**Background**

Builders of heating controls switch single-phase loads of up to 4 kW at 230 V with solid state relays. A relay wastes part of this power as heat and fails if its metal base gets too hot. They need a heatsink that carries one relay on the upright back panel of a control cabinet. It is sold without the relay, thermal paste or screws.

**Goals**

- Keep the relay's base at or below 80 °C at a steady 18 A in air of 30 °C, and at 14 A in air of 40 °C. The relay drops about 1.2 V.
- Work in still air, with 25 mm free above and below. The panel may be steel or an insulating board, so it can't be counted on to take heat.
- Let an electrician change the relay from the front while the heatsink stays on the panel.

**Constraints**

- Relay: base 57.3 x 44.5 mm, with fixing points for two M4 screws 47.6 mm apart on its long centre line. The face under it must be flat within 0.1 mm. Each screw must clamp with at least 1 kN.
- Panel: two M4 screws side by side, 120 mm apart within 1 mm, with washers 9 mm across.
- Earthing: the heatsink is earthed at the panel, without a third hole.
- Room: 145 mm wide, 80 mm high and 55 mm out from the panel, relay not included.
- Mass: 200 g at most.
- Load: a screwdriver pressed on the relay towards the panel with 100 N, anywhere on the relay.
- Volume: 50,000 a year.
- Maker: a metalworking shop. A dedicated tool is acceptable. Labour allows one machining set-up for each piece and no assembly.

---

**How much heat, into how much air**

At 18 A the relay gives 18 x 1.2 = 21.6 W, and its base may rise 50 K above air of 30 °C. That allows 2.3 K/W. At 14 A it gives 16.8 W with 40 K to spend, or 2.4 K/W. The first case governs. I allow 0.1 K/W for the paste, so the heatsink itself must stay below 2.2 K/W without help from the panel.

A plain plate filling the permitted 145 x 80 mm has 232 cm² on its two faces. Even at a generous 12 W/m²K it gives 1 / (12 x 0.0232) = 3.6 K/W. I need fins. Between fins the air warms and they radiate mostly at each other, so I count on an average of only 6 W/m²K over the whole surface, including what the relay and the panel cover. Then 2.2 K/W needs about 760 cm².

The fins must stand upright for the air to rise between them. For upright plates the best gap is about 2.7 L / Ra^¼. With L = 70 mm and a rise of 45 K, Ra is about 10⁶ and the gap comes to 6 mm. I take a pitch of 8 mm, which leaves 6.3 mm at the fin roots and 7 mm at the tips.

**A seat in the middle of the section**

The obvious layout has the relay on the front of a flat web, with all the fins behind it. With ten fins 22 mm tall, stretched to the full 80 mm height, this has about 650 cm² and gives 2.6 K/W. Taller fins would make up the area, and about 28 mm would do. But the channels would then be over four times as deep as they are wide, and each needs an equally slender steel tongue in an extrusion die. I want to stay near three to one. That layout also takes up the whole 80 mm of height.

So I put the web near mid-depth and let the relay sit down between fins on the front. From the front, the 50 mm divides into 21.5 mm of front fins, a 3 mm web, 22 mm of rear fins and 3.5 mm of air to the panel. Ten fins stand behind the web, five in each half, four of them directly behind the seat. Six stand in front, three on each side of the relay, in line with the outermost rear fins. Two outer walls, 103 mm apart over their outsides, bound the section. Behind the web they are the legs, and in front they act as two more fins.

The innermost front fins leave 50.3 mm of flat seat between their root radii. The 44.5 mm base fits with 2.9 mm on each side. The relay's long side runs along the channel, where 70 mm of length leaves about 6 mm beyond each end. Using the full 80 mm would bring the mass to 207 g, over the limit.

The outline of the section is about 1.15 m long. Times 70 mm, plus the two ends, that makes about 820 cm², or 2.03 K/W at my assumed 6 W/m²K.

**One section, one die**

Everything so far is one constant section, so I extrude it in aluminium 6063. Die casting could form the slots too, but common casting alloys conduct heat less well and anodise poorly. At 50,000 a year the product takes about nine tonnes of profile, which easily carries a die.

The fins taper from 1.7 mm at the root to 1 mm at the tip, because the root carries the most heat. Conduction would allow less: over 22 mm these fins lose about 1 % of their effect. The die sets the minimum, and the 1 mm tips must be agreed with the extruder. Roots have 0.5 mm radii and tips 0.4 mm. Fine waves along the fin flanks and the insides of the walls, 0.9 mm in pitch and 0.1 mm deep, add about 3 % to those faces at no extra work.

The web has to spread heat sideways. If 8 W goes each way through 3 x 70 = 210 mm² over 20 mm, it loses about 4 K. Half the thickness would double that.

**Three millimetres of thread**

Nuts behind the web can't be reached once the heatsink is on the panel, so the relay's screws go into tapped M4 holes. A 3 mm web holds 3 / 0.7 = 4.3 pitches, or four full turns. That is short, so I choose temper T6 over the softer T5.

I specify 1.2 N m. Dry, that clamps with about 1.2 / (0.2 x 0.004) = 1.5 kN. With paste on the thread it is nearer 2 kN. I estimate that the loosest thread strips at 2.8 kN, still to be tested. A 4 mm web would give another full turn, but it adds up to 19 g and uses up the mass limit before any extrusion tolerance. I keep 3 mm for now, which leaves the torque limit to be settled with the buyer.

The innermost rear fins stand 10.5 mm either side of the centre line. This leaves a channel 19.3 mm wide at the fin roots for the drill and tap, and later for the screw tips.

**Feet that forgive the panel**

The walls turn outward into feet 1.5 mm thick, 130 mm over their edges. Each has a slot 5.5 mm wide, open to the edge, and the centres of the round ends are 119 mm apart. An M4 screw can move 0.75 mm either way across the slot. Screws may be as close as 117.5 mm. At 121 mm the washer just reaches the foot's edge. At 120 mm the washer stays 4 mm clear of the wall.

Earthing uses one of these screws: a ring lug and toothed washer under its head bite through the anodising.

**One clamping, feet up**

The bar is sawn to 70 mm and the ends are deburred in a vibratory trough. Media of 2.5 mm pass the fin gaps two abreast, and three can't wedge there. Then the piece is etched and clear anodised, which protects the skin and helps it radiate.

Machining comes last, so the threads are bare without plugs. With the feet up, both slots are milled and both holes drilled and tapped from the same side. Drill and tap come out through the seat, so its burrs are removed by hand while the next piece runs.

The seat stays as extruded. Milling it would need a second set-up from the other side. Its flatness of 0.1 mm has yet to be agreed with the extruder, and is to be gauged on each bar with straightedge and feeler.

Paste, relay, screws, washers and lug are the installer's. He pastes the seat, tightens the relay's screws in turn, then screws the feet to the panel with the channels upright.

**Against the brief**

- *Base temperature:* to be tested in still air, with 25 mm free above and below. On an insulating panel I expect 30 + 21.6 x 2.13 = 76 °C at 18 A, and 40 + 16.8 x 2.13 = 76 °C at 14 A. These sums leave out the drop along the web. Its 4 K could bring the base to 80 °C at 18 A, with nothing in hand, so the spread of heat must be worked out before the die is ordered. A steel panel should bring the heatsink to about 1.8 K/W, enough for 20 A in air of 30 °C. Nothing in the heatsink cuts off an overload.
- *Relay change from the front:* met, with two screws.
- *Relay fit:* met, on a 50.3 mm wide seat with holes 47.6 mm apart.
- *Seat flatness:* to be tested on each bar. This check has to be written into the inspection plan.
- *Clamping of 1 kN:* met by calculation, with 1.5 kN at 1.2 N m. Some relay sheets ask for 2 N m, which is too much for this web: with paste on the thread it may strip at about 1.7 N m. This is open: the buyer must say whether his relays allow 1.2 N m. If not, the web must be thicker and the mass saved elsewhere.
- *Panel screws:* met from 119 to 121 mm.
- *Earthing:* met in layout. Contact through the anodising is to be tested.
- *Room:* met, at 130 x 70 x 50 mm.
- *Mass:* met, at 181 g nominal. The 19 g in hand covers about 10 % of extra thickness.
- *Load of 100 N:* met. Taking the web as a 100 mm beam, less its holes, 2,500 N mm / 93 mm³ = 27 MPa. If the walls held its ends rigidly, they would see about 50 MPa. A push at one end of the relay at most doubles these, against a yield strength of about 170 MPa.
- *Volume and labour:* met, with one die, one machining set-up and no assembly.

One hazard from sinking the relay between fins is unresolved. The fins stand only 3.4 mm from its base at their roots, and live parts need 5.5 mm to them for an impulse rating of 6 kV. The relay's terminals and the cable lugs must sit further in, and the installer has to check this. Before release I need the buyer's relay and lug types. If their live parts come too near, the innermost front fins must be lowered or moved out.

design.py (build123d, millimetres) builds the pieces and their assembly, and ends with product, the parts list, where each made piece names the folder of its shop programs. Its other words: bodies: what moves as one, the first standing still; order: each copy with the way it comes from, and how far; stands: false if it is held, hung or bolted down; mounted: what a wall, door or bench holds; carries: the load of its use; yearly: how many are made in a year; spec: the ratings, loads, sizes and flows of such a product; tools: tool points with their payload; tolerances: datums, sizes and fits that matter, by piece.

FILE: design.py
"""Extruded heatsink for one single-phase solid state relay, lying feet up."""
from build123d import *


LENGTH = 70  # along the extrusion, x
WIDTH = 130  # over the feet, y
HEIGHT = 50
WALL_SPAN = 103  # over the walls
WALL = 1.5  # walls and feet
WEB = 3
SEAT_Z = 21.5  # relay side of the web
BACK_Z = SEAT_Z + WEB  # panel side of the web

FIN_FIRST = 10.5  # centre line to the innermost fin
FIN_PITCH = 8
FIN_ROOT = 1.7
FIN_TIP = 1
PANEL_FINS = 5  # in each half
RELAY_FINS = 3  # in each half, opposite the outermost panel fins
PANEL_GAP = 3.5  # air between fin tips and panel
TIP_R = 0.4
ROOT_R = 0.5
HEEL_R = 0.8

RIB_PITCH = 0.9  # serrations on the fins and inside the walls
RIB_LAND = 0.8  # least plain length at a root or tip
RIB_HEIGHT = 0.1  # trough to crest

SLOT_WIDTH = 5.5  # ISO 273 clearance for panel screws up to M5
SLOT_SPAN = 119  # between the centres of the round ends; takes screws 120 apart

RELAY_PITCH = 47.6  # standard single-phase SSR base, 57.3 x 44.5
SEAT_FLAT = 0.1  # under the relay's base, as extruded; gauged on each bar
THREAD = 4  # ISO metric M4 through the whole web: four full turns
THREAD_PITCH = 0.7

FIN_YS = [FIN_FIRST + i * FIN_PITCH for i in range(PANEL_FINS)]
HOLE_XS = [-RELAY_PITCH / 2, RELAY_PITCH / 2]
WALL_OUT = WALL_SPAN / 2
WALL_IN = WALL_OUT - WALL
MATERIAL = "aluminium 6063-T6"  # T6 rather than T5, for the short threads


def serrated_flank(start, end):
    """A wave of tangent arcs with a plain land at each end."""
    start, end = Vector(start), Vector(end)
    arcs = 2 * int(((end - start).length - 2 * RIB_LAND) / RIB_PITCH)
    step = (end - start).normalized() * RIB_PITCH / 2
    points = [(start + end) / 2 + step * (i - arcs / 2) for i in range(arcs + 1)]
    Line(start, points[0])
    for i in range(arcs):
        SagittaArc(points[i], points[i + 1], (-1) ** i * RIB_HEIGHT / 2)
    Line(points[-1], end)


def fin(height):
    """A tapered fin, standing on the origin."""
    with BuildSketch() as shape:
        with BuildLine():
            Line((-FIN_ROOT / 2, 0), (FIN_ROOT / 2, 0))
            serrated_flank((FIN_ROOT / 2, 0), (FIN_TIP / 2, height))
            Line((FIN_TIP / 2, height), (-FIN_TIP / 2, height))
            serrated_flank((-FIN_TIP / 2, height), (-FIN_ROOT / 2, 0))
        make_face()
        fillet(shape.vertices().group_by(Axis.Y)[-1], TIP_R)
    return shape.sketch


def profile():
    """The section as it leaves the die."""
    with BuildSketch() as shape:
        # Web, wall and foot of one half, with rounded corners
        with BuildLine():
            Polyline((WALL_IN, BACK_Z), (0, BACK_Z), (0, SEAT_Z), (WALL_IN, SEAT_Z))
            serrated_flank((WALL_IN, SEAT_Z), (WALL_IN, 0))
            Polyline((WALL_IN, 0), (WALL_OUT, 0), (WALL_OUT, HEIGHT - WALL),
                     (WIDTH / 2, HEIGHT - WALL), (WIDTH / 2, HEIGHT), (WALL_IN, HEIGHT))
            serrated_flank((WALL_IN, HEIGHT), (WALL_IN, BACK_Z))
        make_face()
        fillet([v for v in shape.vertices() if v.X > WALL_IN + WALL / 2 or v.Y < TIP_R], TIP_R)
        fillet(shape.vertices().sort_by_distance((WALL_IN, HEIGHT))[0], HEEL_R)

        # Fins on both sides of the web, with rounded roots
        with Locations([(y, BACK_Z) for y in FIN_YS]):
            add(fin(HEIGHT - PANEL_GAP - BACK_Z))
        with Locations([(y, SEAT_Z) for y in FIN_YS[-RELAY_FINS:]]):
            add(fin(SEAT_Z), rotation=180)
        fillet([v for v in shape.vertices() if v.X > 0 and SEAT_Z - ROOT_R < v.Y < BACK_Z + ROOT_R], ROOT_R)

        mirror(about=Plane.YZ)
    return shape.sketch


def make_heatsink():
    with BuildPart() as heatsink:
        extrude(Plane.YZ.offset(-LENGTH / 2) * profile(), LENGTH, dir=(1, 0, 0))

        # An open slot in each foot
        with BuildSketch(Plane.XY.offset(HEIGHT)):
            for side in (-1, 1):
                SlotCenterPoint((0, side * WIDTH / 2), (0, side * SLOT_SPAN / 2), SLOT_WIDTH)
        extrude(amount=-WALL, mode=Mode.SUBTRACT)

        # Tapped holes for the relay
        with Locations([(x, 0, BACK_Z) for x in HOLE_XS]):
            Hole(THREAD / 2, WEB)
    return heatsink.part


if __name__ == "__main__":
    assembly = Compound(children=[
        Location((0, 0, 0)) * make_heatsink(),  # Heatsink-1
    ])

product = {
    "name": "Solid state relay heatsink",
    "yearly": 50000,
    "pieces": {
        "Heatsink": {
            "folder": "heatsink", "material": MATERIAL, "finish": "anodised aluminium",
            "threads": [{"male": False, "d": THREAD, "pitch": THREAD_PITCH,
                         "from": [x, 0, SEAT_Z], "to": [x, 0, BACK_Z]} for x in HOLE_XS],
        },
    },
    "bodies": {"frame": ["Heatsink-1"]},
    "order": [{"put": ["Heatsink-1"]}],
    "stands": False, "mounted": ["Heatsink-1"],  # screwed to a panel, an earth lug and toothed washer under one screw
    "carries": [{"on": ["Heatsink-1"], "newtons": 100, "way": [0, 0, 1]}],  # a screwdriver pressed on the relay
    "tolerances": {
        "Heatsink": {
            "general": "ISO 2768-mH",  # cut faces only; the extruded ones follow EN 755-9
            "datums": [[LENGTH / 4, SLOT_SPAN / 2, HEIGHT], [0, WALL_OUT, SEAT_Z / 2],
                       [LENGTH / 2, 0, SEAT_Z + WEB / 2]],  # feet, wall, sawn end
            "features": [{"at": [0, 0, SEAT_Z], "place": 0.5, "flatness": SEAT_FLAT, "ra": 1.6},
                         *[{"at": [x, 0, SEAT_Z + WEB / 2], "d": THREAD, "position": 0.3} for x in HOLE_XS]],
        },
    },
    "spec": {
        "size": [LENGTH, WIDTH, HEIGHT], "grams": 181,
        "mates": [["Heatsink-1", "sink SSR", [0, 0, SEAT_Z], [0, 0, -1]]],
        "swap": {"pull": [0, 0, -1], "grip": "Heatsink-1", "live": False, "tools": True},  # off the panel
        "volts": 230, "amps": 20, "hz": 50, "ka": 5,  # of the relay and its fuse; the sink carries none
        "watts_lost": 24, "cooling": "natural air",
        "kelvin_per_watt": 1.8,  # on a steel panel, channels upright; the paste adds 0.1
        "amps_at_air_celsius": [[20, 30], [16, 40]],  # the relay's base reaches 76 and 77 C
        "relay_screw_newton_metres": 1.2,  # 1.5 kN dry, 2 kN with paste; the loosest thread bears 2.8 kN
        "celsius": [-30, 80],  # of the metal, up to the limit of the relay's base
    },
}
